**Hand-over note: visit to the regional training centre**

They want a floor-standing table tennis serving robot with two arms. One arm tosses the ball and the other hits it with an ordinary bat. Their juniors face throwing machines all week and never learn to read a bat. It only has to serve, not return.

**Play**
- 40 mm balls; table 2740 × 1525 × 760 mm. Serves must reach any part of the far half.
- Club bats up to 200 g: handle 100 × 28 × 23 mm, blade 150 × 158 mm.
- Ball speed up to 10 m/s. Top, back and side spin up to 50 rev/s.
- Up to 60 balls a minute, with at least 150 balls on board. Coaches tip them in from a basket and won't lift it above 800 mm.
- The coach picks drills at the machine.

**Place**
- Indoor sports halls, with floors out of level by up to 10 mm. It must not rock or tip during a full swing.
- The base may take 950 × 800 mm of floor. With its arms parked the machine must go under a 1.3 m shelf.
- At most 150 kg, and one person rolls it to the store.
- 230 V socket, 200 W in play.

**Safety**
- Children stand nearby. An emergency stop must catch a full swing within the arm's own travel, and no arm may drop when the power fails.

**Business**
- 100 a year. This is a premium product: they compare it with a coach's wages, not with a ball thrower.
- Our maker builds machines in small series. Every dedicated tool has to be argued for at this volume, and two fitters assemble each machine with hand tools.

The designer's answer:

## What one serve asks for

1. **Blade speed: 11 m/s.** A ball leaves the rubber at roughly 1.7 times the blade's speed, so 10 m/s needs only 6 m/s. Spin asks for more. 50 rev/s is π × 0.04 × 50 = 6.3 m/s at the ball's skin, and a hollow ball that grips takes up about 0.6 of the brushing speed. The blade must pass at 10.5 m/s. With its middle 358 mm from the elbow, 1800°/s (31.4 rad/s) gives 11.2 m/s.

2. **A heavy, wide base.** Forearm and bat are estimated at 1.5 kg, centred 150 mm out. At full speed they pull with 1.5 × 0.15 × 31.4² = 222 N at 1016 mm height, a tipping moment of 225 N m. A 60 kg aluminium machine with feet 300 mm from its centre resists only 177 N m. At 127 kg the figure is 374 N m. So the deck is 12 mm steel on 60 × 40 × 4 box tube, with feet 766 × 622 mm apart.

3. **Feet and wheels.** Four M16 spindles with handwheels carry the machine in play, with the castors 3 mm off the floor. Wound up, they put it on its castors.

## Two arms, four servo axes

4. **The bat arm has waist, shoulder, elbow and wrist.** A bought collaborative arm loses: one joint at 180°/s and 0.9 m reach moves a bat at 2.8 m/s. In ours the shoulder axis runs fore and aft and tilts the swing plane, the elbow makes the stroke, and the wrist turns the blade. The three axes meet in one point. The stroke's forces then lie close to a plane that contains the shoulder axis, and hardly twist it.

5. **The tossing arm does not swing.** A moving hand would need several more servo axes. A 36 mm rubber wheel pinches the ball by 1 mm against the bore. At 6000 rpm it could throw at half its rim speed, 5.7 m/s, and a toss needs about 3 m/s. The arm's tube turns 8.9° either way in a clamp to set its aim.

6. **Balls are stored low.** A bowl on the shoulders would reach at least 1130 + 36 + 142 = 1308 mm with its rotor, which is over the shelf limit and far above the coach's lift. On the deck its rim is at 555 mm. The balls are pushed up a hose instead.

## Torque, speed and stopping

7. **Elbow: planetary gearbox, 8 to 1.** A strain wave gear of ratio 30 would need 9000 rpm at its input. The 2400 rpm motor through 8 to 1 gives 300 rpm, 9.5 N m rated and 26 N m peak. With an estimated 0.05 kg m², a full stroke holds ½ × 0.05 × 31.4² = 25 J, so the run-up is 25 / 26 rad = 55°. The arm draws back to 105° and meets the ball at 47° to 50°, which leaves at least 55°.

8. **Waist and shoulder share one module.** It has the elbow's motor with a hollow size 20 strain wave unit: 100 to 1 at the waist (40 N m, 144°/s), 50 to 1 at the shoulder (25 N m, 288°/s). Turning an estimated 1.7 kg m² through 20° in 0.4 s takes 15 N m and 100°/s at the waist. The shoulder holds an estimated 5 kg of arm, centred at most 0.1 m from its axis, which takes 5 N m.

9. **Wrist: a small motor and a 50 to 1 cup gear**, 3.5 N m at 600°/s. A 2.7 g ball sped up to 10 m/s in about 1 ms pushes with 27 N on average and some 40 N at its peak. At the blade's edge that is 40 N × 75 mm = 3 N m.

10. **Stopping on the brakes.** The stop button works through a safety relay that drops the spring brakes. The elbow's brake gives 3 × 8 = 24 N m. Relay and brake take 35 ms, or 63°, and the braking another 25 / 24 rad = 60°. That is 123° of the 137° left behind the ball. The servo board must stop driving at once, as the motor's power is cut only after 0.1 s.

## From bowl to blade

11. **One ball at a time.** A three-pocket rotor feeds a channel, and each new ball pushes the column on. At 60 rpm it could deliver 180 a minute. Limited to 1 N m, it pushes with 1 / 0.053 = 19 N, while 25 balls in a metre of hose weigh 0.7 N. The pockets' flanks are swept back so the stripping finger does not jam a ball. Two solenoid pins at the wheel release single balls.

12. **Bores of 43 to 45 mm.** A 40 mm ball runs freely, and the column cannot zigzag far enough to wedge.

## Skeleton, skin and cables

13. **Column and chest.** A welded steel column carries a separate, unwelded top plate for the waist, so weld distortion stays out of its bore. The chest is two identical 8 mm aluminium plates 64 mm apart. A casting would need a pattern for 100 pieces.

14. **Forearm link: 8 mm of 7075.** It lies 28 mm beside the bat's plane, so 222 N bends it with 6.2 N m. With the straight pull added, that is about 20 MPa at the screw holes beside its window. Even trebled by the holes' notch, it stays far below the alloy's fatigue strength of about 160 MPa.

15. **Covers by shape.** Large smooth ones are vacuum-formed ABS, and small faceted ones are sintered PA12, which needs no tool. The shoulders are deep, with 0.6° of draft where forming wants 3°. They get four injection moulds, the one large tooling cost. At 100 a year their price, and that of each forming tool, must still be set against sintering these covers too.

16. **Cables go through the joints.** Waist and shoulder have 14 mm tubes. The wrist's cable crosses the elbow in two loose turns, so it bends and does not twist.

17. **Electrics.** A 48 V, 600 W supply gives 25 A peak, against 23 A at the end of a stroke; whether the rest feeds the other axes as they hold must be measured. A touch screen stands between the shoulders.

## Making

- Steel plates: laser-cut. Left raw, the edges of deck and feeder casing could cut a hand, so they are rounded before coating, to 1 mm and 0.5 mm. Base and column are reamed after welding, then powder-coated.
- Joint housings, caps and shafts: turned; each joint cap gets its bearing seat and spigot in one chucking.
- Wrist housings, chest foot and arm block: milled.
- Bought: motors, gears, brakes, encoders, supplies, castors, hose and bat.

## Assembly and service

1. Weld, ream and coat base and column; fit spindles and castors.
2. Build the joint modules on the bench.
3. Bolt on column, waist and electrical plates; plug in their cables and close the pedestal.
4. Mount the feeder.
5. Build the chest round the shoulder module; plug in and thread the harness; fit the torso covers.
6. Add elbow, forearm, wrist and bat. Pin each axis at zero and set its encoder with its covers off.
7. Add ejector, left covers, hose and screen.

Covers come off by screws, and every joint's cables unplug.

## Check against the brief

- **Far half of the table:** direction met, as the net's corner lies 29° off centre and the waist turns 45° each way. Where the serves land is to be tested.
- **Bats to 200 g:** size met, a 28 mm handle in a 28.4 mm slot. The hold isn't shown: at full speed the bat pulls with up to 0.2 × 0.358 × 31.4² = 71 N, and only the rubber pads' friction resists. Screw torque and grip must be worked out before release.
- **10 m/s:** met by calculation.
- **50 rev/s:** to be worked out and tested for top, back and side spin; it needs 10.5 of the 11.2 m/s.
- **60 a minute:** to be tested warm. With full strokes the elbow motor draws 22.4 A for 12% of the time, 7.8 A rms against 8.2 A rated.
- **150 balls:** met. The bowl's 9.5 litres hold about 155 at a loose 55% fill, and the hose another 25.
- **Filling below 800 mm:** met, 555 mm.
- **Drills at the machine:** the screen is there; its drill software isn't shown and has to be tested.
- **Base 950 × 800 mm:** met, 855 × 697 mm over handwheels and bowl.
- **Height 1.3 m:** met, 1.14 m parked.
- **Mass 150 kg:** met, 127 kg.
- **Rolling by one person:** to be tested.
- **10 mm floors:** met; the spindles wind down a further 33 mm.
- **Tipping:** met by calculation, 225 against 374 N m.
- **230 V, 200 W:** voltage met; consumption to be measured.
- **Stop within travel:** not fully met. By calculation the elbow's brake catches a stop pressed up to the hit, with 14° to spare, if its servo board stops driving at once. Later in the swing it also needs the motor's own braking, which is to be tested. None of the four servo axes has a hard stop, which is a weakness. Waist, shoulder and elbow need buffered end stops. A motor that drives on past the hit can bring the elbow's more than a stroke's 25 J; that energy, the load on the gearboxes, and each stop's place and buffer travel have to be worked out.
- **No dropping arm:** met by three brakes; the shoulder's holds 50 N m against 5, the elbow's 24 N m against 1.5 × 9.81 × 0.15 = 2.2. The wrist has none, so the bat can turn about its handle.
- **Children nearby:** not met; only the stop button guards them from a bat at 11 m/s. Two safety scanners at opposite corners of the base, as the pedestal blocks the view of one, must trip the relay when anyone nears the swing; their places and fields have to be worked out, and refilling or picking a drill will halt play.
- **Two fitters with hand tools:** to be tried on the first machine, as bearings and dowels are pressed in.
- **Cost:** not costed.

Weak spots still open: the 0.4 mm gap between the right pod covers is less than their scatter and must be widened; the left arm's inner cover has slivers of 0.4 mm, to be thickened or cut away; two screw heads and four nuts bear directly on the pedestal back's ABS, as do the screw heads of the pedestal's front and sides, the spine, the shoulders and the bowl, and all need washers, for which the shoulders' 8 mm screw wells must be widened; the servo boards' heat must be measured.

## A fast bat among children

The model that follows has no end stops or scanners yet, and no machine may be released without both.

design.py (build123d, millimetres) builds the pieces and their assembly, and ends with product, the parts list, where each made piece names the folder of its shop programs. Part 1 of 5:

FILE: design.py
"""Two-armed table tennis serving robot: a waist, a three-joint bat arm, a ball-tossing arm and a bowl feeder on a steel base."""
import collections
import contextlib
import functools
import math
from typing import NamedTuple

from build123d import *


X, Y, Z = Vector(1, 0, 0), Vector(0, 1, 0), Vector(0, 0, 1)
ORIGIN = (0, 0, 0)

# ---------------------------------------------------------------- axes and links
WAIST_Z = 655  # output face of the waist gear
ARM_X, ARM_Z = 270, 1016  # the shoulder axis, which runs fore and aft
ELBOW_Y = 174  # shoulder, elbow and wrist axes meet here
BAT_REACH = 358  # elbow axis to the middle of the blade
WAIST_POSE, SHOULDER_POSE, ELBOW_POSE, WRIST_POSE = -19, 24, 56, 38
WAIST_RANGE, SHOULDER_RANGE, ELBOW_RANGE, WRIST_RANGE = 45, 90, 90, 90  # to either side of the middle
BACKSWING = 105  # the elbow draws back further than it follows through
LEFT_X, LEFT_Z = -286, 1015  # the ball tube through the left shoulder
LEFT_ELBOW, LEFT_ROLL = (0, 350, 55), 25
HEAD_AT, HEAD_DIP = (0, 75, -165), 8
FEEDER_AT, FEEDER_TURN = (196, -310), 32
BALL_D, BALL_WAY, PIPE_D = 40, 44, 50
DUCT_D = 49  # the sintered ball ways inside arm and feeder

# ---------------------------------------------------------------- base and column
BASE_L, BASE_W, BASE_AT = 816, 672, (138, -4)  # BASE_AT: its middle from the waist axis
DECK_Z, PLATE_T = 155, 12
DECK_ROUND, SHEET_ROUND = 1, 0.5  # the laser-cut edges of deck and feeder casing
RAIL_W, RAIL_H, TUBE_WALL, TUBE_R, VENT_D = 40, 60, 4, 6, 6
CORNER, SPINDLE_D, SPINDLE_THREAD, SPINDLE_TOP, FOOT_D, FOOT_TOP = 50, 16, 30, 212, 56, 30
HANDWHEEL_D, HANDWHEEL_Z, HANDWHEEL_FLUTES = 76, 196, 12
CASTOR_AT, CASTOR_PLATE, CASTOR_HOLES = (272, 200), (100, 85), (40, 30)
CASTOR_D, CASTOR_W, CASTOR_H, CASTOR_TRAIL = 100, 32, 128, 38
COLUMN_FOOT, COLUMN_TOP, POST, POST_AT = 220, 160, 40, 60
COLUMN_HEAD_T, COLUMN_HEAD_HOLE = 11.5, 104  # the welded head, as ground after welding
TRAY_W, TRAY_H, TRAY_Z, TRAY_T = 236, 296, 326, 4  # the two electrical plates
PLATE_HOLE, SUPPLY_HOLE_AT, CONTROL_HOLE_AT = 25, (100, 16.5), (-100, 66)  # for the cables between them
PANEL_W, PANEL_H, PANEL_Z, SHEET_T = 146, 56, 185, 2
INLET_AT, INLET_CUT = (-42, 0), (32, 27.5)  # IEC 60320 C14
SWITCH_AT, SWITCH_CUT = (0, 12), (22, 19.2)
SOCKETS_AT, SOCKET_HOLE = [(0, -13), (42, 2)], 16.2  # GX16
COUPLER_L, RETAINER_WIRE, RETAINER_PIVOT = 26, 1.5, (14, 4, 1.5)  # the coupler's body, and the wire bail that keeps it in the inlet
INLET_DEPTH, SWITCH_DEPTH, PLUG_L, STOP_DEPTH, STOP_TRAVEL = 24, 18, 40, 47, 4
DRIVE_SUPPLY, LOGIC_SUPPLY, RESISTOR, TERMINAL_H = (225, 124, 41), (129, 97, 30), (165, 40, 20), 20
RELAY, CONTACTOR, RELAY_X, CONTACTOR_X = (22.5, 90, 88), (45, 58, 64), -24, 14  # width, height, depth; places on the rail
STOP_Y, STOP_Z, STOP_HOLE, NICHE_W, NICHE_Z, NICHE_LEAN = -156, 545, 22.3, 84, 505, 2
PILLAR_FLATS, PILLAR_STUD, PILLAR_THREAD = 8, 6, 10  # M4 pillars from column and chest to the covers

# ---------------------------------------------------------------- the joint module of waist and shoulder, whose motor the elbow shares; z = 0 is the reducer's seat
GEAR_D, GEAR_FLANGE_D, GEAR_FLANGE_T, GEAR_PCD, GEAR_DEPTH = 74, 95, 8, 84, 25.5  # size 20 hollow unit
OUTPUT_D, OUTPUT_PCD, OUTPUT_Z, PILOT_DEPTH = 62, 46, 19, 2
INPUT_D, INPUT_PCD, INPUT_Z, GEAR_BORE, INPUT_RELIEF = 34, 27.5, -31.5, 21, (28, 2)
HOUSING_D, BARREL_D, MOUNT_Z, MOUNT_PCD, HOUSING_END = 100, 82, -30, 91, -66
STATOR_D, STATOR_BORE, STACK, STATOR_Z, ROTOR_BORE = 70, 51, 18, -39, 40
CAP_END, CAP_PCD, LEAD_R, LEAD_HOLE = -75, 76, 31, 4.5
PHASE_PLUG, SIGNAL_PLUG, SHEATH = (5.4, 12, 24), (6, 10, 18), (0.5, 5)  # mated pairs, MR30 and 2 mm dual row; how far a socket's sheath stands out, and its length
HOLDER_H, HOLDER_WALL, HOLDER_LEDGE, HOLDER_EAR = 7, 1.5, 1, 5  # LEDGE: what bears on a socket's wire end
PLUGS_Y, ELBOW_PLUGS_Y = (-6.5, 7.5), (-12.5, 13.5)  # phase and signal socket in their holder
TAIL_PLATE_EDGE, TAIL_PLATE_W, TAIL_PLATE_T, ELBOW_HOLDER_X = 30, 42, 5, 6
TAIL_D, TAIL_BORE, TAIL_END, TAIL_FLAT = 20, 17, -99, 9.4
BRAKE_D, BRAKE_L, BRAKE_PCD, READER_L, ENCODER_D = 56, 18, 48, 9, 34
BRAKE_BORE, BRAKE_HEAD_ROOM, READER_PILOT = 30, 4, 40  # the brake's bore sits on a spigot of the end cap, and the reader's spigot in the brake
CABLE_TUBE_D, CABLE_BORE, CABLE_TUBE_ENDS, CABLE_TUBE_SEAT, CABLE_MOUTH = 16, 14, (-107, 27), 16.15, 30
GUIDE_SEAT, GUIDE_PILOT, GUIDE_BORE, GUIDE_END = 20, 22, 16.2, -111  # the bush that carries the cable tube's tail
WAVE_WASHER, SMALL_WAVE_WASHER = (26.4, 31.6, 0.4, 1.6), (8.4, 10.8, 0.15, 1)  # bore, outside, sheet, working height
BEARING_6804, BEARING_685 = (20, 23.8, 24.3, 32, 7), (5, 6.9, 7.3, 11, 5)  # bore, the two rings' facing diameters, outside, width
LEAD_IN, BOND, SLIP, TIGHT, PRESS = 0.5, 0.05, 0.04, 0.01, 0.02  # chamfer; play of a bonded seat and of a pilot; oversize of a k6 seat; undersize of a dowel's seat
DOWEL_PLAY = 0.02  # oversize of a hole that slips over an m6 dowel

# ---------------------------------------------------------------- the elbow's own gear and brake
PLANET_D, PLANET_FLANGE_D, PLANET_FLANGE_T, PLANET_PCD, PLANET_DEPTH = 70, 86, 4, 79, 24  # one-stage planetary gearbox, size 64
PLANET_NOSE, PLANET_OUTPUT_D, PLANET_OUTPUT_PCD, PLANET_OUTPUT_Z = (64, 17.5), 40, 31.5, 23.5  # its output: ISO 9409-1, 31.5, M5
PLANET_HUB_D, PLANET_HUB_END, PLANET_BORE, PLANET_BORE_END = 26, -34, 14, -14
HUB_CLAMP_D, HUB_CLAMP_TOP, HUB_CLAMP_ROOM, HUB_SLIT, KEY_HOLE = 36, -20, 42, 1, 5.5  # its slit clamping hub, and the way for the clamp screw's key
ELBOW_BRAKE_D, ELBOW_BRAKE_PCD = 70, 63
LEAD_SLOT_W, LEAD_SLOT_TURN, PHASE_CORE = 7, 20, 1.8  # the motor's three cores leave by a slot in the end cap, inside the barrel's outline

# ---------------------------------------------------------------- reamed holes by which each axis is pinned at zero while its encoder is set
ZERO_D, ZERO_DEPTH, WAIST_ZERO_D = 3, 5, 6
WAIST_ZERO, ELBOW_ZERO = (61, 0, 0), (46.5, 0, 0)  # one pin through chest foot and column top; one through forearm link and elbow housing
SHOULDER_ZERO_Z, WRIST_ZERO_Z = (-8, 7), (135, 175)  # a two-pin gauge from joint housing to elbow flange, and from wrist housing to bat cradle

# ---------------------------------------------------------------- chest
CHEST_GAP, CHEST_T = 64, 8
FOOT_L, FOOT_W, FOOT_H, FOOT_LEDGE, FOOT_FLOOR, FOOT_WELL = 136, 90, 45, 12, 10, 56
SPACER_D, SPACERS_AT = 16, [(-180, 1092), (-100, 1040), (-96, 898), (96, 898), (100, 1040), (180, 1092)]
CHEST_BOARDS_Z = (750, 826, 902, 978)  # behind the spine's back cover
BLOCK_W, BLOCK_H, LEFT_CABLE_Z, LEFT_CABLE_HOLE = 72, 72, 54, 24
CLAMP_W, CLAMP_FLOOR, CLAMP_GAP, CLAMP_BACK = 27, 3, 1, 30  # the cap that clamps the left arm's tube in its block
SLEEVE_D = 102  # boxes the two plates together round the shoulder joint
CHEST_OUTLINE = [(55, 667), (60, 790, 20), (118, 860, 10), (124, 1040, 10), (172, 1060, 10), (215, 1060, 15), (215, 961, 54), (325, 961, 54), (325, 1066, 5), (312, 1080, 5),
                 (312, 1113, 4), (72, 1113, 10), (42, 1075, 10), (42, 1036, 6), (-42, 1036, 6), (-42, 1075, 10), (-72, 1113, 10), (-322, 1113, 6), (-322, 979, 4),
                 (-250, 979, 4), (-250, 1083, 4), (-220, 1083, 20), (-124, 1040, 10), (-118, 860, 10), (-60, 790, 20), (-55, 667)]
CHEST_LIGHTENING = (84, 966, 44, 92)  # x, z, width, height
BOARD_T, STANDOFF_H, BOARD_INSET = 1.6, 8, 5
SMALL_BOARD, MAIN_BOARD = (100, 64), (180, 100)
# Where the keyed sockets stand on the boards.
SMALL_SOCKETS = {"bus in": (-27, -25), "bus out": (-27, 25), "power in": (44, -15), "power out": (44, 15), "phases": (31, 25), "feedback": (4, 25),
                 "motor": (25, 24), "signal": (18, -25)}
MAIN_SOCKETS = {"drive supply": (-66, -38), "logic supply": (-55, 40), "resistor": (-25, -40), "bus": (18, 40), "feeder": (64, -40), "screen": (18, -40), "stop": (-30, 40),
                "chest power": (-12, 28), "waist power": (44, 28)}

# ---------------------------------------------------------------- elbow, forearm and wrist
ELBOW_SEAT = -6  # the elbow reducer's seat from the arm's middle plane
ELBOW_FLANGE_W, ELBOW_FLANGE_T, ELBOW_PLATE_T, RING_R = 84, 14, 10, 55
ELBOW_CABLE_X, ELBOW_CABLE_HOLE = -61, 16
ELBOW_CABLE, WRIST_CABLE, COIL_R, COIL_ROOM = 7, 5, 43, 100  # the wrist's cable crosses the elbow in two loose turns round the gearbox's nose
CLIP_W, CLIP_T, CLIP_REACH = 10, 1, 8.5  # a P-clip holds each end of them
TROUGH_FLOOR, TROUGH_WALL, TROUGH_GAP, DRUM_D, DRUM_TOP, DRUM_R = 4, 1.5, (30, 50), 68, 13.5, 4  # they lie in a trough of the elbow band; GAP: its inlet, in degrees before and behind the clip
LINK_Z, LINK_T, LINK_HUB_D = 24, 8, 48
LINK_OUTLINE = [(-38, -41, 37), (128, -41, 30), (160, -34, 8), (160, 34, 8), (128, 41, 30), (-38, 41, 37)]
LINK_WINDOW = [(52, -22, 8), (112, -22, 8), (112, 22, 8), (52, 22, 8)]
WRIST_BLOCK, WRIST_CORNER, WRIST_SCREWS, WRIST_PILOT, WRIST_SPIGOT, WRIST_LEAD_Y = 48, 4, 19.5, 40, 1.5, 16
WRIST_CAP_Z, WRIST_MOTOR_Z, WRIST_GEAR_Z, WRIST_END = 80, 87, 112, 163  # where cap, motor housing and gear housing begin, and the output bearings end
RETAINER_GAP = 0.3  # the bearings stand proud of the gear housing, so the retainer clamps their outer rings
WRIST_GEAR_END = WRIST_END - RETAINER_GAP
WIRE_WAY_W, WIRE_WAY_DEPTH, WIRE_WAY_Y, WIRE_WAY_R = 9, 5, (13, 28), 2.5  # in the cap, under the wrist's socket
WRIST_STACK_Z, WRIST_STACK, WRIST_STATOR_BORE, WRIST_ROTOR_BORE = 93, 8, 25.5, 17
SMALL_BEARINGS_Z, WRIST_BEARINGS_Z = (82, 105.5), (145, 156)
SPLINE_Z, SPLINE_W, SPLINE_PCD, CUP_END, CUP_PCD = 118, 5, 35, 140.2, 12  # size 11 cup set
CUP_BORE, WAVE_SCREW_Z, SMALL_FLAT = 6, 116.2, 2  # SMALL_FLAT: from the axis of a 5 mm shaft
RETAINER_T, COLLAR_D, COLLAR_END, LOCKNUT = 3, 23.5, 172, (20, 27, 3.5)
CRADLE_W, CRADLE_H, CRADLE_END, JAW_T, PAD_T, PAD_SQUEEZE = 46, 34, 210, 5, 1.5, 0.3
BLADE_W, BLADE_L, BLADE_T, RUBBER_T = 150, 158, 6, 4
HANDLE_W, HANDLE_T, HANDLE_L = 28, 23, 100

# ---------------------------------------------------------------- left arm and ejector
TUBE_START, TUBE_KNEE, TUBE_RISE, TUBE_BEND_R, TUBE_RUN = -146, 86, 11, 200, 218
DUCT_Y, DUCT_R, DUCT_SOCKET = 20, 48, 30  # the duct's way down the forearm
FITTING_D, FITTING_ENDS = 66, (-180, -150, -128.5)  # hose end, collar from and to; its sleeve runs on to the rear chest plate
FLUTES, FLUTE_D, FLUTE_DEPTH, FLUTE_L = 12, 12, 1.2, 14  # the grip on its collar
FITTING_SCREW, FITTING_SCREW_Y, DUCT_PIN = 5, -139, 3  # two set screws peg the fitting to the tube, and a pin clocks the duct on it
EJECTOR_X, EJECTOR_L, EJECTOR_H, EJECTOR_BORE = (-37, 58), 92, 56, 43
WHEEL_AT, WHEEL_D, WHEEL_HUB_D, WHEEL_W, WHEEL_ROOM = (35.5, 56), 36, 26, 14, 39  # pinches the ball by 1
TOSS_MOTOR_D, TOSS_MOTOR_L, TOSS_MOTOR_Z, WHEEL_ROOM_TOP = 36, 56, 28, 20
TOSS_PILOT, TOSS_SHAFT, WHEEL_SCREW_Z = 13, 5, 11.5
GATES_Y, GATE_STROKE, GATE_D, GATE_L, GATE_NOSE = {"gate": 46, "hold": 10}, 9, 19, 28, 10  # an escapement: one ball lies between the two pins
QUEUE_SENSOR_Z = -106  # it looks at the third ball behind them; the feeder runs only while that place is empty
MOUTH_SENSOR_Y, SENSOR_D, SENSOR_L = 78, 8, 20
SPOUT_WAY, SPOUT_R = [(0, 92, 0), (0, 113, 0), (-4, 166, 26), (41, 156, 24)], 31
LIP_L, LIP_MITRE = 18, 30  # the clear lip on the spout
RING_AT, RING_D, RING_L, RING_BORE, POD_CAP_D, POD_CAP_DEPTH = (8, -1), 96, 20, 62, 72, 10
HARNESS_HOLE, HARNESS_SLOT, INLET_BOSS = 30, 18, 25  # behind the ring the hole runs out as a slot, so the pod cover slides off past the harness
CONDUIT_D, CONDUIT_BORE, CONDUIT_R, CONDUIT_AT, CONDUIT_SEAT, CONDUIT_BACK = 18, 14, 36, (-60, -30), 32, -198  # its inner leg and how deep that sits, and where the loop begins
HOSE_D, CUFF_D, CUFF_L = 54, 57, 30
HOSE_BORE, CUFF_SOCKET = 45, 26  # the cuff's shoulder meets the spigot's end, so the balls run on in line
HOSE_WAY = [(-273, -256, 1008), (-219, -329, 986), (19, -361, 827), (94, -316, 768), (157, -270, 694), (205, -235, 603)]  # with slack for the waist's range

# ---------------------------------------------------------------- feeder
CASING_L, CASING_TOP_L, CASING_W, CASING_H, CASING_KNEE, CASING_FOOT = 410, 346, 124, 258, 140, 40
CASING_R, BEND_R = 12, 2
SIDE_DEPTH, SIDE_T, SIDE_R = 27, 3, 12
SIDE_RIM, SIDE_FACE = (208, 2, 257), (190, 4, 228)  # half length, bottom and top of a side cover at its rim and at its face
BOWL_X, BOWL_D, BOWL_H, BOWL_CENTRE, BOWL_T = 80, 348, 142, 149, 2.9
WELL_TURN, WELL_D, WELL_FLOOR, WELL_TOP = 9, 110, 149.5, 199
POCKETS, POCKET_R, POCKET_W, ROTOR_D, ROTOR_H, ROTOR_GROOVE = 3, 32, 43, 106, 36, (16, 23)
LOBE_R = 12  # the swept flank that pushes a ball along the finger
ROTOR_CORE, FEED_SHAFT, FEED_PILOT, FEED_SCREW_Z, FEED_THREAD_R, FEED_MOTOR_L, GROMMET_HOLE = 26, 8, 22, 8, 17, 110.5, 16
OUTLET_X, OUTLET_R, OUTLET_FLANGE, OUTLET_L = -202, 60, (76, 5), 92
STIRRER_D, STIRRER_L, STIRRER_STUD, WIRE_D, WIRE_L, WIRES_Z = 20, 96, 14, 2, 100, (81, 88)  # the agitator
WIRE_CAP_D, WIRE_CAP_L, CLINCH_NUT = 4.4, 10, (8.7, 11, 4)  # soft caps on the agitator's wires; shank, body and height of an M6 clinch nut
BALL_LEVEL = 354

# ---------------------------------------------------------------- skin
DRAFT, WELL_MOUTH = 0.6, 8  # of the moulded shoulders; the well for an M4 head
FORM_R, FORM_DRAFT, DIMPLE_D, DIMPLE_DRAFT = 3, 3, 10, 45  # least radius and draft of a vacuum-formed cover, and its seat for an M4 head
WALL, SEAM, COVER_R = 3, 0.2, 7  # SEAM: half the gap between two covers; COVER_R: the blend between facets
# Rows of smooth covers: height, half width, depth behind the axis, depth before it, fullness.
PEDESTAL = [(155, 162, 240, 146, 2.4), (240, 168, 231, 146, 2.45), (325, 174, 222, 146, 2.5), (410, 180, 213, 146, 2.55), (494, 184, 204, 146, 2.6)]
DOME = [(494.2, 184, 204, 146, 2.6), (538, 180, 193, 143, 2.6), (580, 168, 175, 137, 2.6), (618, 145, 149, 126, 2.6), (649, 112, 114, 108, 2.5)]
DOME_HOLE = 134  # round the waist joint and its zero pin
BACK_Y, BACK_LEAN, APRON = -220, 5, 82  # the pedestal's flat back at the deck; half width of the apron behind the connector panel
PEDESTAL_FLANK, FLANK_GAP = [(-225, 192), (-10, 495), (50, 495), (118, 150)], 1  # edge of the black side covers: y, z
HEM_Z = DECK_Z + 0.5  # the formed covers hang clear of the deck
PANEL_WINDOW, AIR_SLOT, AIR_SLOTS_Z = (PANEL_W - 24, PANEL_H - 6, 3.5), (90, 4), [*range(212, 260, 10), *range(412, 460, 10)]  # length, width, corner
WAIST_RING = [(649, 109, 111, 105, 2.5), (664, 106, 108, 103, 2.5)]
SPINE = [(667, 104, 104, 102, 2.4), (760, 106, 99, 87, 2.5), (855, 110, 96, 76, 2.6), (950, 114, 98, 74, 2.6), (1043, 116, 106, 80, 2.6)]
ROOF_W, ROOF_Z = 56, SPINE[-1][0] + 2 * BOND + WALL  # the flat between the shoulders that the screen stands on
# The right shoulder seen from behind: x, z, corner radius.
SHOULDER = [(113, 715, 15), (136, 880, 200), (138, 1032, 16), (226, 1076, 60), (340, 1086, 15), (336, 1120, 15), (185, 1130, 600), (24, 1122, 68), (39, 960, 500)]
SHOULDER_PLAN = [[(0, -120), (170, -114), (345, -58)], [(0, 90), (170, 105), (345, 53)]]  # its back and front at SHOULDER_PLAN_Z
SHOULDER_PLAN_Z, SHOULDER_LEAN, SHOULDER_EDGE, LID_DEPTH = 1112, 6.5, 11, 17
SHOULDER_PLAY = 2.5  # in the spine's halves, which the wide end of a shoulder passes
SHOULDER_STEP = 0.4  # the line across the middle of each shoulder
SPINE_SLOT, SPINE_SLOT_AT = (20, 6), (-40, 700)  # low in each side of the spine's back: y, z
# Rows of faceted covers: station, two extents across, two extents up, corner facet.
RIGHT_POD = [(-150, -41, 56, -49, 47, 27), (-126, -84, 58, -57, 60, 26), (-88, -96, 60, -60, 78, 22), (56, -96, 60, -60, 78, 22), (86, -82, 59, -59, 68, 24)]
RIGHT_POD_SEAM = -74
LEFT_POD = [(-128, -34, 34, -42, 34, 17), (-102, -41, 41, -52, 52, 15), (-60, -43, 43, -57, 80, 14), (55, -43, 43, -52, 83, 14), (152, -41, 41, -26, 83, 14)]
LEFT_POD_SEAM = -12
LEFT_POD_ROOM = [(-44, 0), (44, 0), (44, 72), (32, 84), (-32, 84), (-44, 72)]  # the notch for it in the shoulder
LEFT_ARM = [(152.4, -40, 40, -22, 86, 18), (182, -41, 41, -20, 111, 18), (385, -41, 41, 0, 124, 20), (440, -40, 40, 8, 108, 20), (474, -36, 36, 20, 76, 19)]
LEFT_ARM_SEAM = [(140, 90), (232, 90), (262, 76), (428, 76), (438, 140)]  # lower edge of the white top cover
LEFT_FOREARM = [(-208, -40, 40, -24, 104, 12), (-124, -41, 41, -22, 112, 12), (-40, -41, 41, -18, 112, 12), (-18, -34, 34, -8, 106, 12)]
HEAD = [(-40, -42, 46, -42, 42, 7), (2, -44, 63, -44, 62, 8), (66, -44, 66, -44, 62, 9), (100, -43, 66, -42, 40, 8)]
ELBOW = [(-140, -40, 34, -40, 40, 22), (-82, -67, 59, -59, 59, 32), (-38, -86, 59, -59, 59, 32), (10, -86, 59, -59, 59, 32)]
ELBOW_SEAM = -16
FOREARM = [(-57, -24, 24, -36, 46, 7), (-30, -50, 48, -38, 48, 7), (46, -59, 55, -38, 48, 7), (170, -46, 42, -38, 47, 9), (214, -36, 35, -36, 42, 11)]
FOREARM_STEP, FOREARM_SEAM = (68, 12), -20  # the step that clears the elbow
STEP_RELIEF = (-10, 18)  # from here, and at this angle, it falls back for the backswing
SCREEN_L, SCREEN_W, SCREEN_T, SCREEN_R, SCREEN_LEAN, SCREEN_Y = 236, 92, 16, 5, 54, 2

# ---------------------------------------------------------------- frames
BASE = Pos(*BASE_AT)
TORSO = Rot(0, 0, WAIST_POSE)
POD = TORSO * Pos(ARM_X, 0, ARM_Z)
UPPER = POD * Pos(0, ELBOW_Y, 0) * Rot(0, -SHOULDER_POSE, 0) * Plane.YZ.location  # x forward, z along the elbow axis
FORE = UPPER * Rot(0, 0, -ELBOW_POSE)  # x toward the bat
WRIST = FORE * Plane.YZ.location  # z toward the bat, y along the elbow axis
HAND = WRIST * Rot(0, 0, WRIST_POSE + 180)  # y toward the clamp's jaw
LEFT = TORSO * Pos(LEFT_X, 0, LEFT_Z)
LEFT_DROP = Pos(LEFT_ELBOW) * Rot(0, -LEFT_ROLL, 0)  # the left forearm in LEFT
HEAD_DROP = Pos(HEAD_AT) * Rot(-HEAD_DIP, 0, 0)  # the ejector in the left forearm
EJECTOR = LEFT * LEFT_DROP * HEAD_DROP
FEEDER = Rot(0, 0, FEEDER_TURN) * Pos(*FEEDER_AT, DECK_Z)
WELL_DROP = Pos(BOWL_X, 0, 0) * Rot(0, 0, WELL_TURN)  # the feed well in FEEDER
WELL = FEEDER * WELL_DROP
FORWARD, BACKWARD = Rot(-90, 0, 0), Rot(90, 0, 0)  # turn a piece's z to +y and to -y
CHEST_FACE = CHEST_GAP / 2 + CHEST_T
COLUMN_Z = WAIST_Z - OUTPUT_Z + MOUNT_Z
ELBOW_ROOT = CHEST_FACE - MOUNT_Z + OUTPUT_Z - ELBOW_Y  # the shoulder's output face in UPPER
ELBOW_PLATE_Z = ELBOW_SEAT + MOUNT_Z
BUTT_Z = BAT_REACH - BLADE_L / 2 - HANDLE_L
MODULES = {"waist": Pos(0, 0, WAIST_Z - OUTPUT_Z), "shoulder": POD * Pos(0, CHEST_FACE - MOUNT_Z, 0) * FORWARD, "elbow": UPPER * Pos(0, 0, ELBOW_SEAT)}
FOOT_SEAT, FLANGE_SEAT, LINK_SEAT = Pos(0, 0, WAIST_Z), Pos(ELBOW_ROOT, 0, 0) * Plane.YZ.location, Pos(0, 0, ELBOW_SEAT + PLANET_OUTPUT_Z)
OUTPUTS = {"waist": TORSO * FOOT_SEAT, "shoulder": UPPER * FLANGE_SEAT, "elbow": FORE * LINK_SEAT}
GRIP_Y = HANDLE_T / 2 + PAD_T - PAD_SQUEEZE
TAIL_FLOOR = HOUSING_END - BEARING_6804[4]  # of the end cap's bore; a wave washer lies between it and the bearing
TAIL_BEARING_Z = TAIL_FLOOR + WAVE_WASHER[3]
BRAKE_END = CAP_END - BRAKE_L
READER_END = BRAKE_END - READER_L
MODULE_END = READER_END - TAIL_PLATE_T
HOLDER_AT = Pos(-TAIL_PLATE_EDGE, 0, READER_END) * Rot(0, 180, 0)  # x rises from a holder's seat, z runs from the wire ends to the plugs
ELBOW_HOLDER_AT = Plane((ELBOW_HOLDER_X, 0, MODULE_END), x_dir=-Z, z_dir=-X).location
LEAD_SLOT_AT = Rot(0, 0, LEAD_SLOT_TURN)
WRIST_HOLDER_AT = Pos(0, WRIST_LEAD_Y, WRIST_CAP_Z) * Rot(180, 0, 90)
HOLDERS = {"waist": MODULES["waist"] * HOLDER_AT, "shoulder": MODULES["shoulder"] * HOLDER_AT, "elbow": MODULES["elbow"] * ELBOW_HOLDER_AT}
COIL_START = 225
GEAR_CLIP_AT, LINK_CLIP_AT = Rot(0, 0, COIL_START) * Pos(PLANET_PCD / 2, 0, PLANET_FLANGE_T), Pos(4, -30, LINK_Z) * Rot(180, 0, 90)
QUEUE_SENSOR_AT = LEFT_DROP * Pos(0, DUCT_Y + BALL_WAY / 2 + 1, QUEUE_SENSOR_Z) * FORWARD
POD_REAR = Pos(RING_AT[0], RIGHT_POD[0][0], RING_AT[1]) * BACKWARD
FEED_ROTOR_Z = WELL_FLOOR + 0.5
BACK = Pos(0, BACK_Y, DECK_Z) * Rot(90 - BACK_LEAN, 0, 0)  # on the pedestal's flat back, z outward
PANEL = BACK * Pos(0, PANEL_Z - DECK_Z, 0)
SUPPLY = Pos(0, -COLUMN_TOP / 2 - TRAY_T, TRAY_Z) * BACKWARD
CONTROL = Rot(0, 0, 180) * SUPPLY
DRIVE_SUPPLY_AT, LOGIC_SUPPLY_AT, FILTER_AT, DIN_AT = Pos(-56, -5) * Rot(0, 0, 90), Pos(60, -64) * Rot(0, 0, -90), Pos(0, 130), Pos(60, 62)
MAIN_BOARD_AT, WAIST_BOARD_AT, RESISTOR_AT = Pos(0, -15), Pos(0, 92) * Rot(0, 0, 90), Pos(0, -105)
FEEDER_BOARD_AT, GROMMET_AT = Pos(-60, 0), Pos(-CASING_L / 2, 20, 30) * Rot(0, -90, 0)
FEED_SENSOR_AT = Pos(-100, POCKET_R, WELL_FLOOR - 1) * Rot(180, 0, 0)
WIRES_AT = [Pos(0, 0, z) * Rot(0, 0, 90 * k) * FORWARD for k, z in enumerate(WIRES_Z)]
LIP = EJECTOR * Plane(SPOUT_WAY[-1], z_dir=Vector(SPOUT_WAY[-1]) - Vector(SPOUT_WAY[-2]), x_dir=Z.cross(Vector(SPOUT_WAY[-1]) - Vector(SPOUT_WAY[-2]))).location
STOP = Pos(0, STOP_Y, STOP_Z) * Rot(90 - NICHE_LEAN, 0, 0)
CHEST_BOARDS = [Pos(0, -CHEST_FACE, z) * BACKWARD for z in CHEST_BOARDS_Z]

# ---------------------------------------------------------------- screws; those that go into metal are set with thread locker
PITCH = {2: 0.4, 2.5: 0.45, 3: 0.5, 4: 0.7, 5: 0.8, 6: 1, 8: 1.25, 10: 1.5, 16: 2}
CLEARANCE = {2: 2.4, 2.5: 2.9, 3: 3.4, 3.5: 3.9, 4: 4.5, 5: 5.5, 6: 6.6, 8: 9, 10: 11}
KEYS = {2: 1.5, 2.5: 2, 3: 2.5, 4: 3, 5: 4, 6: 5, 8: 6, 10: 8}
CAP, BUTTON, SUNK, TAPPING = "ISO4762", "ISO7380", "ISO10642", "TAPPING"
HEADS = {CAP: {2: 3.8, 2.5: 4.5, 3: 5.5, 4: 7, 5: 8.5, 6: 10, 8: 13, 10: 16}, BUTTON: {3: 5.7, 4: 7.6, 5: 9.5}, SUNK: {3: 6.72}, TAPPING: {3.5: 6.6}}
TAPPING_PILOT, BOSS_D = 2.8, 12


class Screws(NamedTuple):
    """A set of like screws. at: where they enter the threaded piece; way: toward their heads; grip: what they clamp."""
    kind: str
    d: float
    length: float
    grip: float
    way: Vector
    at: list

    def moved(self, frame):
        return self._replace(way=heading(frame, self.way), at=[point(frame, p) for p in self.at])


def point(frame, p):
    return (frame * Pos(Vector(p))).position


def heading(frame, way):
    return point(frame, way) - frame.position


def circle(pcd, count, z, start=0):
    return [Vector(pcd / 2, 0, z).rotate(Axis.Z, start + 360 * k / count) for k in range(count)]


def corners(x, y, z=0):
    return [(i * x, j * y, z) for i in (-1, 1) for j in (-1, 1)]


def board_screws(size):
    """Into the standoffs of a board, which stand on z = 0; the long board has a pair in the middle too."""
    x, y = (side / 2 - BOARD_INSET for side in size)
    return Screws(BUTTON, 3, 6, BOARD_T, Z, corners(x, y, STANDOFF_H) + corners(0, y, STANDOFF_H)[:2] * (size == MAIN_BOARD))


def standoff_studs(size):
    return board_screws(size).moved(Pos(0, 0, -STANDOFF_H))._replace(grip=0)


def pillar_studs(screws, name):
    """Where the pillars stand that these screws go into."""
    return screws.moved(Pos(screws.way * -PILLARS[name]))


def on_chest(kind, d, length, grip, side, y, places):
    return Screws(kind, d, length, grip, Y * side, [(x, side * y, z) for x, z in places])


def one_side(sets, side):
    """All screws of one cover, from its sets by side and pillar."""
    mine = [screws for (which, _), screws in sets.items() if which == side]
    return mine[0]._replace(at=[p for screws in mine for p in screws.at])


SIDES = (-1, 1)
CASTOR_SCREWS = Screws(CAP, 8, 12, 3, -Z, corners(*CASTOR_HOLES))
COLUMN_SCREWS = Screws(CAP, 10, 25, PLATE_T, Z, corners(96, 60, DECK_Z))
COLUMN_DOWELS = [(-96, 0, DECK_Z), (96, 0, DECK_Z)]
TOP_SCREWS = Screws(CAP, 8, 20, PLATE_T, Z, corners(66, 22, COLUMN_Z - PLATE_T))
TOP_DOWELS = [(0, side * 66, COLUMN_Z - PLATE_T) for side in SIDES]
LUG_T, LOCK_WASHER_T = 1, 0.6
EARTH_SCREW = Screws(CAP, 5, 10, LUG_T + LOCK_WASHER_T, Z, [(-96, -96, DECK_Z + PLATE_T)])
PANEL_LUG = Pos(24, -15, 0) * Rot(180, 0, -90)  # the panel's own earth
PANEL_EARTH_SCREW = Screws(BUTTON, 5, 10, SHEET_T + LUG_T + LOCK_WASHER_T, Z, [point(PANEL_LUG, Z * (LUG_T + LOCK_WASHER_T))])
TRAY_SCREWS = Screws(BUTTON, 4, 8, TRAY_T, Z, corners(POST_AT, 138, -TRAY_T))
DRIVE_SUPPLY_SCREWS = Screws(BUTTON, 4, 8, TRAY_T, -Z, corners(75, 25))
LOGIC_SUPPLY_SCREWS = Screws(BUTTON, 3, 8, TRAY_T, -Z, corners(52.5, 38.5))
FILTER_SCREWS = Screws(BUTTON, 4, 5, 1, Z, [(-27, 0, 0), (27, 0, 0)])
DIN_SCREWS = Screws(BUTTON, 4, 5, 1, Z, [(-44, 0, 0), (44, 0, 0)])
RESISTOR_SCREWS = Screws(BUTTON, 4, 5, 1.5, Z, [(side * (RESISTOR[0] / 2 - 6), 0, 0) for side in SIDES])
PANEL_SCREWS = Screws(BUTTON, 4, 10, SHEET_T + WALL, Z, corners(PANEL_W / 2 - 6, PANEL_H / 2 - 8, -WALL))
PILLARS = {"back": 105, "front": 55, "heel": 75, "toe": 70, "hip": 85, "knee": 80, "dome": 40, "neck": 55, "loin": 50, "breast": 30, "belly": 45}
SHELL_SCREWS = {side: Screws(CAP, 4, 10, WALL, Y * side, [(x, side * (COLUMN_TOP / 2 + PILLARS[name]), 482) for x in (-POST_AT, POST_AT)]) for side, name in zip(SIDES, ("back", "front"))}
SHELL_TOE_SCREW = Screws(CAP, 4, 10, WALL, Y, [(0, COLUMN_TOP / 2 + TRAY_T + PILLARS["front"], 190)])
SHELL_FOOT_SCREWS = Screws(CAP, 4, 12, 3.5, Z, [(-52, -175, DECK_Z), (52, -175, DECK_Z)])
FLANK_SCREWS = {(side, name): Screws(CAP, 4, 10, WALL, X * side, [(side * (COLUMN_TOP / 2 + PILLARS[name]), end * POST_AT, z)])
                for side in SIDES for names, z in ((("heel", "toe"), 220), (("hip", "knee"), 360)) for end, name in zip(SIDES, names)}
DOME_SCREWS = Screws(CAP, 4, 20, 13, Z, corners(64, 64, COLUMN_Z + PILLARS["dome"]))
GEAR_SCREWS = Screws(CAP, 3, 16, GEAR_FLANGE_T, Z, circle(GEAR_PCD, 12, 0, 15))
OUTPUT_SCREWS = Screws(CAP, 4, 16, 10, Z, circle(OUTPUT_PCD, 8, 0, 22.5))
PLANET_SCREWS = Screws(CAP, 4, 12, PLANET_FLANGE_T, Z, circle(PLANET_PCD, 8, 0, COIL_START))
PLANET_DOWEL, *PLANET_THREADS = circle(PLANET_OUTPUT_PCD, 8, 0)
PLANET_OUTPUT_SCREWS = Screws(CAP, 5, 16, 10, Z, PLANET_THREADS)
INPUT_SCREWS = Screws(CAP, 3, 12, 7.5, -Z, circle(INPUT_PCD, 6, INPUT_Z))
CAP_SCREWS = Screws(CAP, 3, 16, HOUSING_END - CAP_END, -Z, circle(CAP_PCD, 4, HOUSING_END, 45))
BRAKE_SCREWS = Screws(CAP, 3, 20, BRAKE_L - BRAKE_HEAD_ROOM, -Z, circle(BRAKE_PCD, 3, CAP_END))  # steel on aluminium: 15 N m by friction
ELBOW_BRAKE_SCREWS = Screws(CAP, 3, 25, BRAKE_L, -Z, circle(ELBOW_BRAKE_PCD, 4, CAP_END))
READER_SCREWS = Screws(CAP, 3, 20, READER_L + TAIL_PLATE_T, -Z, circle(BRAKE_PCD, 3, BRAKE_END, 60))  # through the tail plate and the reader's brass sleeves
HUB_SCREW = Screws(CAP, 5, 16, 5.5, X, [(-HUB_SLIT / 2, 11.5, -26)])  # class 12.9 at 9.5 N m: the hub holds 16 N m, against the motor's 3.5
HOLDER_SCREWS, ELBOW_HOLDER_SCREWS = (Screws(CAP, 2, 6, 2, X, [(0, side * y, TAIL_PLATE_T / 2) for side in SIDES]) for y in (17.5, 23.5))
WRIST_HOLDER_SCREWS = Screws(CAP, 2, 6, 2, Z, [(0, side * 10, 0) for side in SIDES])
CLIP_SCREW = Screws(BUTTON, 4, 10, 2 * CLIP_T, Z, [ORIGIN])
MOUNT_SCREWS = {name: Screws(CAP, 4, length, grip, -Z, circle(MOUNT_PCD, 6, MOUNT_Z, 30))
                for name, length, grip in (("waist", 20, PLATE_T), ("shoulder", 90, 2 * CHEST_FACE), ("elbow", 20, ELBOW_PLATE_T))}
FOOT_SCREWS = {side: on_chest(CAP, 6, 20, CHEST_T, side, CHEST_GAP / 2, [(x, WAIST_Z + z) for x in (-44, 44) for z in (22, 37)]) for side in SIDES}
FOOT_DOWELS = {side: (31, side * CHEST_GAP / 2, WAIST_Z + 30) for side in SIDES}
SPACER_SCREWS = {side: on_chest(CAP, 6, 20, CHEST_T, side, CHEST_GAP / 2, SPACERS_AT) for side in SIDES}
BLOCK_SCREWS = {side: on_chest(CAP, 5, 16, CHEST_T, side, CHEST_GAP / 2, [p[:2] for p in corners(26, 26)]) for side in SIDES}
AIM_SCREWS = Screws(CAP, 5, 35, CLAMP_BACK - CLAMP_FLOOR, X, [(CLAMP_FLOOR, 0, side * 30.5) for side in SIDES])
AIM_RANGE, AIM_TICKS = 8.9, range(-9, 10, 3)  # the left arm's aim, and the scale that it is read by
SPINE_SCREWS = {(side, name): on_chest(CAP, 4, 10, WALL, side, CHEST_FACE + PILLARS[name], places)
                for side, names in zip(SIDES, (("neck", "loin"), ("breast", "belly"))) for name, places in zip(names, ([(0, 1022)], [(-30, 708), (30, 708)]))}
SHOULDER_SCREWS = {(hand, side): on_chest(CAP, 4, 10, WALL, side, CHEST_FACE, [(hand * 82, 1102), (hand * 304, 1106), (hand * 108, 873)]) for hand in SIDES for side in SIDES}
POD_SCREWS = Screws(BUTTON, 4, 10, 2.5, X, [(RING_R, y, 14) for y in (-36, 36)])  # into the edges of the chest plates
POD_INNER_SCREWS = {side: on_chest(CAP, 4, 12, 4, side, CHEST_FACE, [(-88, 52)]) for side in SIDES}
RING_SCREWS = Screws(TAPPING, 3.5, 13, 5, Z, circle(50, 3, 0))
ELBOW_PLATE_SCREWS = Screws(CAP, 5, 20, ELBOW_PLATE_T, -Z, [(ELBOW_ROOT + 7, y, ELBOW_PLATE_Z) for y in (-32, -20, 20, 32)])
ELBOW_DOWEL = (ELBOW_ROOT + 7, 0, ELBOW_PLATE_Z)
ELBOW_CAP_SCREWS = Screws(CAP, 3, 10, 4, -Z, [(-46, y, ELBOW_PLATE_Z - ELBOW_PLATE_T) for y in (-42, 42)])
ELBOW_BAND_SCREWS = Screws(CAP, 3, 10, 4, Z, [(-61, y, ELBOW_PLATE_Z) for y in (-46, 46)])
ELBOW_SIDE_SCREWS = {side: Screws(BUTTON, 3, 8, 2.2, Y * side, [(-26, side * RING_R, ELBOW_PLATE_Z - ELBOW_PLATE_T / 2)]) for side in SIDES}
LINK_SCREWS = Screws(CAP, 4, 16, LINK_T, Z, [(x, y, LINK_Z) for x in (129, 147) for y in (-19, 19)])
LINK_DOWELS = [(130, 0, LINK_Z), (150, 0, LINK_Z)]
FOREARM_SCREWS = Screws(TAPPING, 3.5, 16, LINK_T, -Z, [(x, y, LINK_Z + LINK_T) for x in (84, 122) for y in (-33, 33)])
FOREARM_INNER_SCREWS = Screws(CAP, 3, 10, 4, -Z, [(103, y, LINK_Z) for y in (-33, 33)])
FOREARM_SIDE_SCREWS = {side: Screws(TAPPING, 3.5, 9.5, 3, Y * side, [(116, y, -12)]) for side, y in zip(SIDES, (-46, 42))}
WRIST_MOTOR_SCREWS = Screws(CAP, 3, 40, WRIST_GEAR_Z - WRIST_CAP_Z, -Z, corners(WRIST_SCREWS, WRIST_SCREWS, WRIST_GEAR_Z))
RETAINER_SCREWS = Screws(CAP, 3, 8, RETAINER_T + RETAINER_GAP, Z, corners(WRIST_SCREWS, WRIST_SCREWS, WRIST_GEAR_END))
SPLINE_SCREWS = Screws(CAP, 2.5, 10, SPLINE_W, -Z, circle(SPLINE_PCD, 6, SPLINE_Z + SPLINE_W))
CUP_SCREWS = Screws(CAP, 3, 8, 2.4, -Z, circle(CUP_PCD, 6, CUP_END))  # class 12.9 at 2 N m, as are the cradle's
WRIST_READER_SCREWS = Screws(CAP, 2, 6, 2, -Z, circle(28, 2, WRIST_CAP_Z))
CRADLE_SCREWS = Screws(CAP, 3, 10, 3.5, Z, circle(14, 4, COLLAR_END, 45))
JAW_SCREWS = Screws(BUTTON, 4, 16, JAW_T + GRIP_Y - 10, Y, [(x, 10, (BUTT_Z + CRADLE_END) / 2) for x in (-18.75, 18.75)])
LEFT_POD_SCREWS = Screws(BUTTON, 4, 10, 4.5, -X, [(-BLOCK_W / 2, y, 24) for y in (-10, 10)])
BELLY_SCREWS = Screws(CAP, 4, 10, 4, -Z, [(-21, y, -BLOCK_H / 2) for y in (-10, 10)])
ARM_SIDE_SCREWS = {side: Screws(TAPPING, 3.5, 13, 4, X * side, [(side * 14, 278, 3), (side * 14, 314, 11)]) for side in SIDES}
ARM_TOP_SCREWS = {side: Screws(TAPPING, 3.5, 13, 4.2, Z, [(side * 26, y, z - SEAM) for y, z in ((182, 90), (308, 76), (414, 76))]) for side in SIDES}
LEFT_FOREARM_SCREWS = {side: Screws(TAPPING, 3.5, 13, 4, X * side, [(side * 14, 0, -178), (side * 14, 58, -88)]) for side in SIDES}
DUCT_SCREWS = Screws(CAP, 4, 16, 6, -Y, [(x, 0, z) for x, z, _ in corners(31, 21)])
SPOUT_SCREWS = Screws(SUNK, 3, 12, 4, Y, [(-31, EJECTOR_L, -21), (31, EJECTOR_L, -21), (-32, EJECTOR_L, -8)])
HEAD_SCREWS = {side: Screws(CAP, 3, 10, 4, Z * side, [(-28, 56, side * EJECTOR_H / 2), (46, 22, side * EJECTOR_H / 2)]) for side in SIDES}
TOSS_MOTOR_SCREWS = Screws(CAP, 3, 12, TOSS_MOTOR_Z - WHEEL_ROOM_TOP, -Z, circle(25, 4, 0, 45))
CASING_SCREWS = Screws(CAP, 6, 20, PLATE_T, -Z, corners(CASING_L / 2 - 26, 20))  # up through the deck, into clinch nuts
BRACKET_Z = 75
BRACKET_SCREWS = Screws(TAPPING, 3.5, 9.5, SHEET_T, X, [(CASING_L / 2 - SHEET_T, 48, z) for z in (-12, 12)])
BRACKETS = [Pos(0, 0, BRACKET_Z) * Rot(*turn) for turn in ((0, 0, 0), (0, 180, 0), (0, 0, 180), (180, 0, 0))]
BOWL_SCREWS = Screws(TAPPING, 3.5, 13, SHEET_T + BOWL_T, Z, corners(52, 36, CASING_H - SHEET_T))
THROAT_SCREWS = Screws(TAPPING, 3.5, 13, 4, Z, [Vector(64, 0, WELL_TOP).rotate(Axis.Z, a) for a in (-10, 80, 250)])
OUTLET_SCREWS = Screws(TAPPING, 3.5, 16, SHEET_T + OUTLET_FLANGE[1], Z, circle(64, 6, 0))
OUTLET_AT = Pos(OUTLET_X, POCKET_R, CASING_H - SHEET_T - OUTLET_FLANGE[1])
FEED_MOTOR_Z = WELL_FLOOR - 4
FEED_MOTOR_SCREWS = Screws(SUNK, 3, 10, 4, Z, circle(28, 4, FEED_MOTOR_Z, 45))


# ---------------------------------------------------------------- features
def outline(places, plane=Plane.XY):
    """A sketch through corners (u, v) or (u, v, radius)."""
    with BuildSketch() as sketch:
        with BuildLine():
            Polyline([c[:2] for c in places], close=True)
        make_face()
        for u, v, *radius in places:
            if radius:
                fillet(sketch.vertices().sort_by_distance((u, v, 0))[0], radius[0])
    face = sketch.sketch.face()
    return plane * (face if face.normal_at().Z > 0 else -face)


def prism(places, plane, start, end):
    return Solid.extrude(outline(places, plane.offset(start)), plane.z_dir * (end - start))


def slab(length, width, radius, start, end):
    return prism([(i * length / 2, j * width / 2, radius) for i, j in ((-1, -1), (1, -1), (1, 1), (-1, 1))], Plane.XY, start, end)

def block(x0, x1, y0, y1, z0, z1):
    return Solid.make_box(abs(x1 - x0), abs(y1 - y0), abs(z1 - z0), Plane((min(x0, x1), min(y0, y1), min(z0, z1))))


def rod(at, way, d, start, end):
    """A cylinder on the line through at, from start to end along way."""
    return Solid.make_cylinder(d / 2, end - start, Plane(Vector(at) + way * start, z_dir=way))


def disc(d, start, end):
    return rod(ORIGIN, Z, d, start, end)


def half_section(steps):
    """The sketch of a round piece from its corners (diameter, z) or (diameter, z, chamfer)."""
    places, turns = [], [Vector(d / 2, z) for d, z, *_ in steps]
    for k, (step, here) in enumerate(zip(steps, turns)):
        ends = [here + (near - here).normalized() * step[2] for near in (turns[k - 1], turns[(k + 1) % len(turns)])] if len(step) > 2 else [here]
        places += [(p.X, p.Y) for p in ends]
    return outline(places, Plane.XZ)


def turned(steps):
    return Solid.revolve(half_section(steps), 360, Axis.Z)


def ring(bore, d, start, end):
    return turned([(bore, start), (d, start), (d, end), (bore, end)])


def hexagon(flats, start, end):
    return prism([(p.X, p.Y) for p in circle(flats / math.cos(math.pi / 6), 6, 0)], Plane.XY, start, end)


def mouth(d, z, inward):
    """The corners of a bore's lead-in at z, from outside to inside; inward: 1 if the bore runs up from there, else -1."""
    return [(d + 2 * LEAD_IN, z), (d, z + inward * LEAD_IN)]


def pipe(way, radius, d):
    """A round bar along the straights between the points of way, bent with one radius."""
    with BuildPart() as bar:
        with BuildLine() as path:
            FilletPolyline(way, radius=radius)
        with BuildSketch(Plane(way[0], z_dir=Vector(way[1]) - Vector(way[0]))):
            Circle(d / 2)
        sweep(path=path.line)
    return bar.part


def cut(*solids):
    for solid in solids:
        add(solid, mode=Mode.SUBTRACT)


def drilled(at, way, d, depth, wider=None):
    """A blind hole against way, with its drill point; wider: the diameter and depth to which it is tapped or reamed."""
    first = [(wider[0], 0), (wider[0], -wider[1]), (d, -wider[1])] if wider else [(d, 0)]
    return Plane(at, z_dir=way) * turned([(0, 0), *first, (d, -depth), (0, -depth - 0.3 * d)])


def reamed(at, way, d, depth):
    return drilled(at, way, round(d) - 0.2, depth + 1, (d, depth))


def thread_depth(screws):
    return math.ceil(screws.length - screws.grip + 1.5 * PITCH.get(screws.d, 1))


def tapped_holes(screws, through=None):
    if screws.kind == TAPPING:
        cut([rod(p, screws.way, TAPPING_PILOT, -thread_depth(screws), 0) for p in screws.at])
    elif through:
        cut([rod(p, screws.way, screws.d, -through, 0) for p in screws.at])
    else:
        pitch, depth = PITCH[screws.d], thread_depth(screws)
        cut([drilled(p, screws.way, screws.d - pitch, depth + 3 * pitch, (screws.d, depth)) for p in screws.at])


def clearance_holes(screws, sunk=0):
    """sunk: depth of the counterbore for the head."""
    head, hole = HEADS[screws.kind][screws.d], CLEARANCE[screws.d]
    cut([rod(p, screws.way, hole, 0, screws.grip) for p in screws.at])
    if sunk:
        cut([rod(p, screws.way, math.ceil(head + 0.5), screws.grip, screws.grip + sunk) for p in screws.at])
    if screws.kind == SUNK:
        cut([Solid.make_cone(head / 2, hole / 2, (head - hole) / 2, Plane(Vector(p) + screws.way * screws.grip, z_dir=-screws.way)) for p in screws.at])


def bosses(screws, start=0, end=200, d=BOSS_D):
    return [rod(p, screws.way, d, start, end) for p in screws.at]


def towers(screws, d=BOSS_D, start=0, end=130):
    """Moulded screw bosses, which widen toward the cover."""
    return [Solid.make_cone(d / 2, d / 2 + (end - start) * math.tan(math.radians(DRAFT)), end - start, Plane(Vector(p) + screws.way * start, z_dir=screws.way)) for p in screws.at]


def wells(screws):
    return towers(screws, WELL_MOUTH, screws.grip)


def rounded_off(body, tool, radius):
    """The body less the tool, with a round where the two surfaces meet."""
    rest, skins = (body - tool).solid(), (body.shell(), tool.shell())
    return rest.fillet(radius, [edge for edge in rest.edges() if all(skin.distance_to(edge @ 0.5) < 0.01 for skin in skins)])


def dimpled(body, screws, wall):
    """A formed cover's body, or with a wall the room in it, with a flat-bottomed seat for each screw."""
    floor, reach = DIMPLE_D / 2 + wall * math.tan(math.radians(45 - DIMPLE_DRAFT / 2)), 20
    cone = Solid.make_cone(floor, floor + reach * math.tan(math.radians(DIMPLE_DRAFT)), reach)
    for p in screws.at:
        seat = Plane(Vector(p) + screws.way * (screws.grip - wall), x_dir=Z + Z.cross(screws.way), z_dir=screws.way)
        body = rounded_off(body, seat * cone.fillet(FORM_R + wall, cone.edges().sort_by(Axis.Z)[:1]), FORM_R + WALL - wall)
    return body


def output_seat(frame, through):
    """Pilot for a reducer's output, relief for its input shaft, and the seat of the cable tube, whose end a flared lip covers."""
    tube_end = CABLE_TUBE_ENDS[1] - OUTPUT_Z
    cut(frame * turned([(0, -PILOT_DEPTH), *mouth(OUTPUT_D, -PILOT_DEPTH, 1), (OUTPUT_D, 0), (INPUT_RELIEF[0], 0), INPUT_RELIEF, *mouth(CABLE_TUBE_SEAT, INPUT_RELIEF[1], 1),
                        (CABLE_TUBE_SEAT, tube_end), (CABLE_BORE, tube_end), (CABLE_BORE, FOOT_FLOOR, 1), (CABLE_MOUTH, FOOT_FLOOR), (CABLE_MOUTH, through), (0, through)]))


def zero_hole(at, way):
    return reamed(at, way, ZERO_D, ZERO_DEPTH)


def barrel_seat(frame, start, end):
    """The bore that locates a joint housing, which comes in from the end side."""
    cut(frame * turned([(0, end), *mouth(BARREL_D, end, -1), (BARREL_D, start), (0, start)]))


# ---------------------------------------------------------------- outer bodies of the covers
def slope_at(places, k):
    """The slope at place k of the parabola through it and its neighbours."""
    first = min(max(k - 1, 0), len(places) - 3)
    (z0, a), (z1, b), (z2, c) = places[first:first + 3]
    low, high = (b - a) / (z1 - z0), (c - b) / (z2 - z1)
    return low + (high - low) * (2 * places[k][0] - z0 - z1) / (z2 - z0)


def smooth(rows, wall=0, draft=0):
    """An upright body through rounded sections; with a wall, the room inside it, open at both ends. draft: of its sides, fore and aft of the middle."""
    sections = []
    reaches = [[half, back, front, *(2 ** (1 - 1 / full) * half * depth / math.hypot(half, depth) for depth in (back, front))] for _, half, back, front, full in rows]  # square and diagonal
    for k, (z, *_) in enumerate(rows):
        half, back, front, *diagonals = (size - (wall and wall * math.hypot(1, slope_at([(row[0], reach[i]) for row, reach in zip(rows, reaches)], k))) for i, size in enumerate(reaches[k]))
        z += 0.1 * bool(wall) * ((k == len(rows) - 1) - (k == 0))
        ends, quarters = [Vector(half, 0), Vector(0, front), Vector(-half, 0), Vector(0, -back)], []
        for a, b in zip(ends, ends[1:] + ends[:1]):
            pull = (4 * diagonals[(a + b).Y > 0] * (a + b).length / (a.length * b.length) - 4) / 3
            guides = [end + other * pull - end.normalized() * abs(other.Y) * pull * math.tan(math.radians(draft)) for end, other in ((a, b), (b, a))]
            quarters.append(Edge.make_bezier(*(p + Z * z for p in (a, *guides, b))))
        sections.append(Wire(quarters))
    return Solid.make_loft(sections)


def blended(rings, radius):
    """The body of flat facets between rings of corners, grown by radius so that all its edges are round."""
    facets = [rings[0], rings[-1], *([p[k - 1], p[k], q[k], q[k - 1]] for p, q in zip(rings, rings[1:]) for k in range(len(p)))]
    core = Solid(Shell([Face(Wire.make_polygon(facet)) for facet in facets])).fix().clean()
    return core.offset_3d([], radius, kind=Kind.ARC)


def faceted(rows, along, wall=0, fixed=None):
    """A body through eight-sided sections; with a wall, the room inside it. fixed: corners that keep one facet all along."""
    rings = []
    for k, (s, a0, a1, b0, b1, facet) in enumerate(rows):
        s += COVER_R * ((k == 0) - (k == len(rows) - 1))
        a0, a1, b0, b1 = a0 + COVER_R, a1 - COVER_R, b0 + COVER_R, b1 - COVER_R
        c = [(fixed or {}).get(corner, facet) - 0.6 * COVER_R for corner in range(4)]
        octagon = [(a0, b0 + c[0]), (a0 + c[0], b0), (a1 - c[1], b0), (a1, b0 + c[1]), (a1, b1 - c[2]), (a1 - c[2], b1), (a0 + c[3], b1), (a0, b1 - c[3])]
        rings.append([{"x": (s, a, b), "y": (a, s, b), "z": (a, b, s)}[along] for a, b in octagon])
    return blended(rings, COVER_R - wall)


def right_pod(wall=0):
    return faceted(RIGHT_POD, "y", wall, {1: 34})


def elbow_body(wall=0):
    return faceted(ELBOW, "z", wall, {0: 7, 3: 7})


def forearm_step(back, top):
    """What the forearm leaves free for the elbow, from back behind the step's face."""
    x, (y, angle) = FOREARM_STEP[0] + back, STEP_RELIEF
    return prism([(-99, y - 90), (x + 90 * math.tan(math.radians(angle)), y - 90), (x, y), (x, 99), (-99, 99)], Plane.XY, -99, top)


def forearm_body(wall=0):
    return faceted(FOREARM, "x", wall) - forearm_step(wall, FOREARM_STEP[1] - wall / 10)


def flat_backed(rows, wall=0):
    return smooth(rows, wall) - BACK * block(-200, 200, -50, 600, -wall, 100)


def shoulder_profile(inset=0):
    """The shoulder's outline drawn out fore and aft, with draft toward the front."""
    rear = outline(SHOULDER, Plane.XZ.offset(140)).outer_wire().offset_2d(140 * math.tan(math.radians(DRAFT)) - inset)
    with BuildPart() as body:
        extrude(Face(rear), 280, Y, taper=DRAFT)
    return body.part


def beyond_crown(side, depth):
    """All that lies outside the right shoulder's crowned back (-1) or front (1), from depth under that face."""
    crown = SHOULDER_PLAN[side > 0]
    rim = Wire.make_polygon([crown[2], (crown[2][0], side * 300), (0, side * 300), crown[0]], close=False)
    beyond = Solid.extrude(Face(Wire([Edge.make_three_point_arc(*crown), *rim.edges()])), (0, 0, -600))
    return Pos(0, -side * depth, SHOULDER_PLAN_Z) * Rot(-side * SHOULDER_LEAN, 0, 0) * Pos(0, 0, 100) * beyond


@functools.cache
def shoulder_body(hand, wall=0):
    """A shoulder (hand: 1 right, -1 left): its outline between two crowned faces that lean in toward the waist."""
    with BuildPart() as body:
        add(shoulder_profile(wall))
        cut(beyond_crown(-1, wall), beyond_crown(1, wall))
        fillet([edge for edge in body.edges() if min(abs(v.Y) for v in edge.vertices()) > 30 and (edge @ 0).Y * (edge @ 1).Y > 0], SHOULDER_EDGE - wall)
        if hand < 0:
            mirror(about=Plane.YZ, mode=Mode.REPLACE)
    return body.part


def hollow(room, *ribs):
    """Takes the room out of a cover, and leaves ribs and bosses standing in it."""
    for rib in ribs:
        room = room - rib
    cut(room)


def keep(region):
    add(region, mode=Mode.INTERSECT)


# ---------------------------------------------------------------- pedestal covers
def shell_screws(side):
    return SHELL_SCREWS[side]._replace(at=SHELL_SCREWS[side].at + SHELL_TOE_SCREW.at * (side > 0))


def pedestal_body(screws, wall=0):
    body = dimpled(flat_backed(PEDESTAL, wall), screws, wall)
    return body if wall else body - block(-300, 300, -300, 300, 0, HEM_Z)


def pedestal_shell(side):
    """The white back (-1) or front (1), which comes off with the dome in place."""
    low, apex, crown, toe = PEDESTAL_FLANK
    screws = shell_screws(side)
    with BuildPart() as shell:
        add(pedestal_body(screws))
        hollow(pedestal_body(screws, WALL))
        if side < 0:
            keep(prism([low, apex, (-300, apex[1]), (-300, low[1])], Plane.YZ, -200, 200) + block(-APRON, APRON, -300, -140, 100, low[1] + 60))
            cut(PANEL * slab(*PANEL_WINDOW, -9, 9))
            clearance_holes(PANEL_SCREWS.moved(PANEL))
        else:
            keep(prism([crown, toe, (300, toe[1]), (300, crown[1])], Plane.YZ, -200, 200))
            with BuildSketch(Plane.XZ), Locations([(0, z) for z in AIR_SLOTS_Z]):
                SlotOverall(*AIR_SLOT)
            extrude(amount=-200, mode=Mode.SUBTRACT)
        clearance_holes(screws)
    return shell.part


def make_cover_foot():
    """It is glued into the back cover under the connector panel, and screwed to the deck through two slots."""
    top, edge = DECK_Z + SHELL_FOOT_SCREWS.grip, PANEL_WINDOW[0] / 2
    with BuildPart() as foot:
        add(BACK * block(-edge, edge, -1, 4.5, -WALL - 8, -WALL))
        for x, y, _ in SHELL_FOOT_SCREWS.at:
            add(block(x - 8, x + 8, BACK_Y + 8, y + 6, DECK_Z, top))
            cut(Pos(x, y + 6, DECK_Z) * slab(CLEARANCE[4], 17, 2, 0, 5))
        split(bisect_by=Plane.XY.offset(DECK_Z))
    return foot.part


def make_pedestal_back():
    return pedestal_shell(-1)


def make_pedestal_front():
    return pedestal_shell(1)


@functools.cache
def make_pedestal_right():
    low, apex, crown, toe = PEDESTAL_FLANK
    screws = one_side(FLANK_SCREWS, 1)
    with BuildPart() as flank:
        add(pedestal_body(screws))
        hollow(pedestal_body(screws, WALL))
        keep(Pos(0, 0, -FLANK_GAP) * prism([(low[0], toe[1]), low, apex, crown, toe], Plane.YZ, APRON + 2 * SEAM, 200))
        clearance_holes(screws)
    return flank.part
